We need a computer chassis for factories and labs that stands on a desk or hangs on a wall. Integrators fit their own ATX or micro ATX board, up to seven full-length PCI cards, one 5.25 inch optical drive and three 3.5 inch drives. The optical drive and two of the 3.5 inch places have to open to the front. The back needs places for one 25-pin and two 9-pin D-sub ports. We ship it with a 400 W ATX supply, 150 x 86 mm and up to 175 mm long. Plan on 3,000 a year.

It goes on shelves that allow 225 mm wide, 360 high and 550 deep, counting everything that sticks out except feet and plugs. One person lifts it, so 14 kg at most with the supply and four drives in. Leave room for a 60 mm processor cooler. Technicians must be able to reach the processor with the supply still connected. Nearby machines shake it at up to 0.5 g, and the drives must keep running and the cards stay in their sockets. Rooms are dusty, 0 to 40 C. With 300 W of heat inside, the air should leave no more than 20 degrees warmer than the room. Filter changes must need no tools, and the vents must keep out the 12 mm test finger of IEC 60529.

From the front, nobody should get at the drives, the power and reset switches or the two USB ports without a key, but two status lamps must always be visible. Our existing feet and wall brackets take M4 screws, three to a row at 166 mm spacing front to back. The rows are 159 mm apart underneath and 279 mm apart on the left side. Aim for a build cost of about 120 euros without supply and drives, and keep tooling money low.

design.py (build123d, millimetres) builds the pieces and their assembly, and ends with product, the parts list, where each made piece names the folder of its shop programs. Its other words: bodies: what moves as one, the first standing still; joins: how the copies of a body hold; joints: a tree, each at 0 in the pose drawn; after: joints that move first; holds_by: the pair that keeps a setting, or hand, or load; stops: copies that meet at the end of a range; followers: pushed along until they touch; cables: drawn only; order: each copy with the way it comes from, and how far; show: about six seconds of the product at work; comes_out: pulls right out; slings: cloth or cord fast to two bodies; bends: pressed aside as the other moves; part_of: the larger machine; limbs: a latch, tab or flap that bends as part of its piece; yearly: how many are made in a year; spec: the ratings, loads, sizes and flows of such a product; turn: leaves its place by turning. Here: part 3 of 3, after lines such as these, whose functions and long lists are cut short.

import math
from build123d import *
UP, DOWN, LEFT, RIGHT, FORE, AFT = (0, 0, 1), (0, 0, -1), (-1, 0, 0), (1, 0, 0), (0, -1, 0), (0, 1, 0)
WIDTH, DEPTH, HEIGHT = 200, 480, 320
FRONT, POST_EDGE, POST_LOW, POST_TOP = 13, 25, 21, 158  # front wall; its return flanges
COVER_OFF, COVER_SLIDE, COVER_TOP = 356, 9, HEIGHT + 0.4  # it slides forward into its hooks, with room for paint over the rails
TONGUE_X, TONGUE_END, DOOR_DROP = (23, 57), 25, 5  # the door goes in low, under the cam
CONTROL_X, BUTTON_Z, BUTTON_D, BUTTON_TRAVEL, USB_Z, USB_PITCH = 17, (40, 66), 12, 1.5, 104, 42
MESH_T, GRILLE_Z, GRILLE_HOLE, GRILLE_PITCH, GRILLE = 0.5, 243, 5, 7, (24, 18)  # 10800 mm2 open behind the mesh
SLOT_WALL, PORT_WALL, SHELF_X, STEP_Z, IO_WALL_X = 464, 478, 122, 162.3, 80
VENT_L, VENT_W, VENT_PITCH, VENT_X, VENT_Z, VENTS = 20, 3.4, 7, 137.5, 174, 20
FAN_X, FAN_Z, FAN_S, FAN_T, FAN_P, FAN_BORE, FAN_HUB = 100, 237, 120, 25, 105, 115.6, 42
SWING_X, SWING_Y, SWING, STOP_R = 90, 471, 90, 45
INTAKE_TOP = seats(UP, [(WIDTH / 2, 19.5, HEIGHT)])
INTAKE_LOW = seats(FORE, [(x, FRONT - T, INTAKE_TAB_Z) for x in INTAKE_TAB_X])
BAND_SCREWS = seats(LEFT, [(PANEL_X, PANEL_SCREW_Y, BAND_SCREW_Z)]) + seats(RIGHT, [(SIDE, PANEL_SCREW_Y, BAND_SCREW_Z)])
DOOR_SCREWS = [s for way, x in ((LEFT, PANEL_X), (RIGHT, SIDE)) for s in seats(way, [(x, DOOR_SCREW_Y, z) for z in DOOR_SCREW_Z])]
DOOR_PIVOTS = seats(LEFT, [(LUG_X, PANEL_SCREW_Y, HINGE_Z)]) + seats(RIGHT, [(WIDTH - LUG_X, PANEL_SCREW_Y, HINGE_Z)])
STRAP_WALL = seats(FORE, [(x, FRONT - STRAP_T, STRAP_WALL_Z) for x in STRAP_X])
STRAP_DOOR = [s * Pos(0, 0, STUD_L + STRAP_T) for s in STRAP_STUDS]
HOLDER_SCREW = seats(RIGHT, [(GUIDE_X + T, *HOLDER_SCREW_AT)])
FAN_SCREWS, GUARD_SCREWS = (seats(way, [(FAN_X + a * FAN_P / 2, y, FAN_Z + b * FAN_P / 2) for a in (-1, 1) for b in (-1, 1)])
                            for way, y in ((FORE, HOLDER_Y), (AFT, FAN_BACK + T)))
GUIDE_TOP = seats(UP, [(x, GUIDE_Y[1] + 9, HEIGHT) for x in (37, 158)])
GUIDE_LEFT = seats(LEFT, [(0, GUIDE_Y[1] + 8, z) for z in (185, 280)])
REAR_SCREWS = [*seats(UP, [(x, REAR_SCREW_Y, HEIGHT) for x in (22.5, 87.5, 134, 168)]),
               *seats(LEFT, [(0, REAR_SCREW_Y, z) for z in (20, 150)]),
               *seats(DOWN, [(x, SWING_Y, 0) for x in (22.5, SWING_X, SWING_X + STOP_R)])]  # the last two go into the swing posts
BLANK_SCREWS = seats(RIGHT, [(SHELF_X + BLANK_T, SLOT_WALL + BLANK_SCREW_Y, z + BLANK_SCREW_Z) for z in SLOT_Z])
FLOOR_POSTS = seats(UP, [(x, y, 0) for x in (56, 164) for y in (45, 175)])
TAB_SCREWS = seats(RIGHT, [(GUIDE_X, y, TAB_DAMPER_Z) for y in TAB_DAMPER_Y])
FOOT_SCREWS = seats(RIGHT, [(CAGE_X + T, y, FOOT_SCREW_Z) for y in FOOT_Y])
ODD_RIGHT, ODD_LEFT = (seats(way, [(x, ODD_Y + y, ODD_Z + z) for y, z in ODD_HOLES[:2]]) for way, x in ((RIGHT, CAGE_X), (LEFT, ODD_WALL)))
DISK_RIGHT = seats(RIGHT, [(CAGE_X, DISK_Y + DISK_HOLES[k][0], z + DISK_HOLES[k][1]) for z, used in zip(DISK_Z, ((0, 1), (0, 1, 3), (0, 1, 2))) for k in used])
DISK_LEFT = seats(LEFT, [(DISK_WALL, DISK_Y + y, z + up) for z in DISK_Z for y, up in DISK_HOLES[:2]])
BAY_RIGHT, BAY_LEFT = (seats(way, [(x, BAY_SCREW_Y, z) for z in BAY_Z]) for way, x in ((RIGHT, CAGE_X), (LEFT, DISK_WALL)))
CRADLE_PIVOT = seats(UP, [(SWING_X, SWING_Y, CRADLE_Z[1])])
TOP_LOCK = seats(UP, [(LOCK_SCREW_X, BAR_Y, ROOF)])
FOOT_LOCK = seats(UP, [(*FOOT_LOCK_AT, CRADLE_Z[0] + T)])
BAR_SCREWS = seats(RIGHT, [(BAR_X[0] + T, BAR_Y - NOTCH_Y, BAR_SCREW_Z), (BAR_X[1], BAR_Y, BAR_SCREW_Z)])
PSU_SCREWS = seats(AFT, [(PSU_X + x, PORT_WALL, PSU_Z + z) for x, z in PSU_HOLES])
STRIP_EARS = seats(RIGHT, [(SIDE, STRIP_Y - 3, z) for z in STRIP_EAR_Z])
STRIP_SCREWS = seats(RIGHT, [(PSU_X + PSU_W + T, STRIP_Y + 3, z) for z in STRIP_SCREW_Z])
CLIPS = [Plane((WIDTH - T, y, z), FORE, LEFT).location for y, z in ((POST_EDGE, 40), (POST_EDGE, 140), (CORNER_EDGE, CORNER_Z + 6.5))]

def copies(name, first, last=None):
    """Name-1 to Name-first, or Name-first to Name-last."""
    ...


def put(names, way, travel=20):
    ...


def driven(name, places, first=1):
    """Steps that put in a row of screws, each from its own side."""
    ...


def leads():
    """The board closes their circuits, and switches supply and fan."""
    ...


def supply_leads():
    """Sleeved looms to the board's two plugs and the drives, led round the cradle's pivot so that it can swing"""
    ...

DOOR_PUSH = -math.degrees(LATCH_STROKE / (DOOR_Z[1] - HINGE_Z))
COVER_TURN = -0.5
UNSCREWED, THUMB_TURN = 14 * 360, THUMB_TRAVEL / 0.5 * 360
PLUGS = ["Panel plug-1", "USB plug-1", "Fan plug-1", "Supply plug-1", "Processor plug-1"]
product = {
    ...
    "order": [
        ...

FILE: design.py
        {"put": ["Card guide-1"], "path": [(0, 30, 0), (0, 0, -8), (220, 0, 0)]}, *driven("Guide screw", GUIDE_TOP + GUIDE_LEFT),
        {"group": "intake", "steps": [{"put": ["Intake panel-1"]}, put("Intake mesh-1", FORE, 40)]},
        put("@intake", FORE, 40), *driven("Intake screw", INTAKE_LOW), *driven("Intake top screw", INTAKE_TOP),
        {"group": "band", "steps": [{"put": ["Front band-1"]}, put(["Lock barrel-1", "Lock plug-1"], FORE, 30), put("Lock nut-1", AFT, 25),
                                    put(copies("LED lamp", 2), FORE, 25), put(copies("Lamp nut", 2), AFT, 25)]},

        put("@band", FORE, 30), *driven("Band screw", BAND_SCREWS), put("Lock cam-1", AFT), put("Cam screw-1", AFT),
        put(copies("Door strap", 2), FORE), *driven("Strap screw", STRAP_WALL),
        {"group": "door", "steps": [{"put": ["Door frame-1"]}, put(copies("Strap post", 2), FORE), put("Door face-1", FORE, 30), *driven("Door screw", DOOR_SCREWS), put("Badge-1", FORE)]},
        {"put": ["@door"], "path": [(0, 0, -DOOR_DROP), (0, -40, 0)]}, put(copies("Friction washer", 2), AFT), put(copies("Wave washer", 2), AFT),
        *driven("Pivot screw", DOOR_PIVOTS), *driven("Strap screw", STRAP_DOOR, 3),
        {"group": "plate", "steps": [{"put": ["Damper plate-1"]}, put(copies("Damper", 4), DOWN)]},
        {"put": ["@plate"], "path": [(0, 0, 15), (200, 0, 0)]}, *driven("Damper screw", FLOOR_POSTS),
        put(PLUGS, UP), put("Cable clip-1", UP),
        {"group": "cage", "steps": [
            {"put": ["Cage side-1"]}, put("Cage tab-1", RIGHT), put("Cage body-1", LEFT, 30), put(copies("Damper", 5, 6), LEFT),
            put("Optical drive-1", FORE, 240), put(copies("Hard disk", 3), AFT, 160),
            put(copies("Bay cover", 2), FORE, 30), *driven("Bay screw", ODD_RIGHT + ODD_LEFT + BAY_RIGHT + BAY_LEFT), *driven("Disk screw", DISK_RIGHT + DISK_LEFT)]},
        {"put": ["@cage"], "path": [(0, 11, 0), (0, 0, 10), (0, 5, 0), (200, 0, 0)]}, *driven("Cage screw", FOOT_SCREWS), *driven("Tab screw", TAB_SCREWS),
        {"group": "fan", "steps": [{"put": ["Fan holder-1"]}, put(["Fan frame-1", "Fan rotor-1"], AFT, 40), put("Fan guard-1", AFT), *driven("Fan screw", FAN_SCREWS + GUARD_SCREWS)]},
        put("@fan", RIGHT, 220), *driven("Holder screw", HOLDER_SCREW),
        {"group": "filter", "steps": [{"put": ["Filter frame-1"]}, put("Filter pad-1", FORE, 30)]}, put("@filter", RIGHT, 180),
        {"group": "unit", "steps": [{"put": ["Power supply-1"]}, put("Supply strip-1", RIGHT), *driven("Supply screw", STRIP_SCREWS, 5)]},
        {"group": "supply", "steps": [{"put": ["Cradle-1"]}, {"put": ["Supply plate-1"], "path": [(0, -10, 0), (-120, 0, 0)]}, put("@unit", FORE, 220),
                                      *driven("Supply screw", PSU_SCREWS), *driven("Strip screw", STRIP_EARS), put("Hold-down bar-1", UP, 30), *driven("Bar screw", BAR_SCREWS)]},
        {"group": "rear", "steps": [{"put": ["Rear panel-1"]}, put("Pivot brace-1", AFT), put(copies("Swing post", 2), DOWN), put(copies("Thrust washer", 2), UP, 10),
                                    {"put": ["@supply"], "path": [(0, 0, 1.6), (130, 0, 0)]}, put("Top washer-1", AFT), *driven("Pivot screw", CRADLE_PIVOT, 3),
                                    {"put": copies("Slot blank", 7), "path": [(8, 0, 0), (0, -30, 0)]}, *driven("Slot screw", BLANK_SCREWS)]},
        put("@rear", AFT, 230), *driven("Rear screw", REAR_SCREWS), *driven("Cradle screw", TOP_LOCK), *driven("Foot screw", FOOT_LOCK),
        {"group": "cover", "steps": [{"put": ["Side cover-1"]}, put(copies("Cover clip", len(CLIPS)), LEFT, 30),
                                     put(["Thumb screw ferrule-1", "Thumb screw-1"], AFT), put(["Thumb screw ferrule-2", "Thumb screw-2"], AFT)]},
        put("@cover", RIGHT, 30),
    ],
    "cables": [*leads(), *supply_leads()],
    "show": [
        {"move": {"top screw": UNSCREWED, "foot screw": UNSCREWED}, "seconds": 0.3}, {"move": {"swing": SWING}, "seconds": 1}, {"move": {"swing": 0}, "seconds": 0.8},
        {"move": {"top screw": 0, "foot screw": 0}, "seconds": 0.3}, {"move": {"key": 90}, "seconds": 0.3}, {"move": {"door": DOOR_PUSH}, "seconds": 0.1},
        {"move": {"door": 90}, "seconds": 0.7}, {"move": {"power": BUTTON_TRAVEL}, "seconds": 0.2}, {"light": True, "move": {"power": 0, "fan": 1440}, "seconds": 0.8},
        {"move": {"door": DOOR_PUSH}, "seconds": 0.6}, {"move": {"door": 0}, "seconds": 0.1}, {"move": {"key": 0, "cover.turn": COVER_TURN}, "seconds": 0.3},
        {"move": {"cover.slide": -COVER_OFF}, "seconds": 0.8}, {"move": {"cover.turn": 0}, "seconds": 0.3},
        {"move": {"upper thumb screw": THUMB_TURN, "lower thumb screw": THUMB_TURN}, "seconds": 0.4},
    ],
    "spec": {"size": [None, DEPTH, HEIGHT], "grams": 12000, "volts": 230, "watts": 400, "mates": [["Fan holder-1", "holes 105"]],
             "flows": [{"of": "air", "in": (FAN_X, FRONT / 2, GRILLE_Z), "out": (VENT_X, PORT_WALL - 6, VENT_Z + 10 * VENT_PITCH), "open": {"cover.slide": -COVER_OFF}, "bore": 3}]},
}
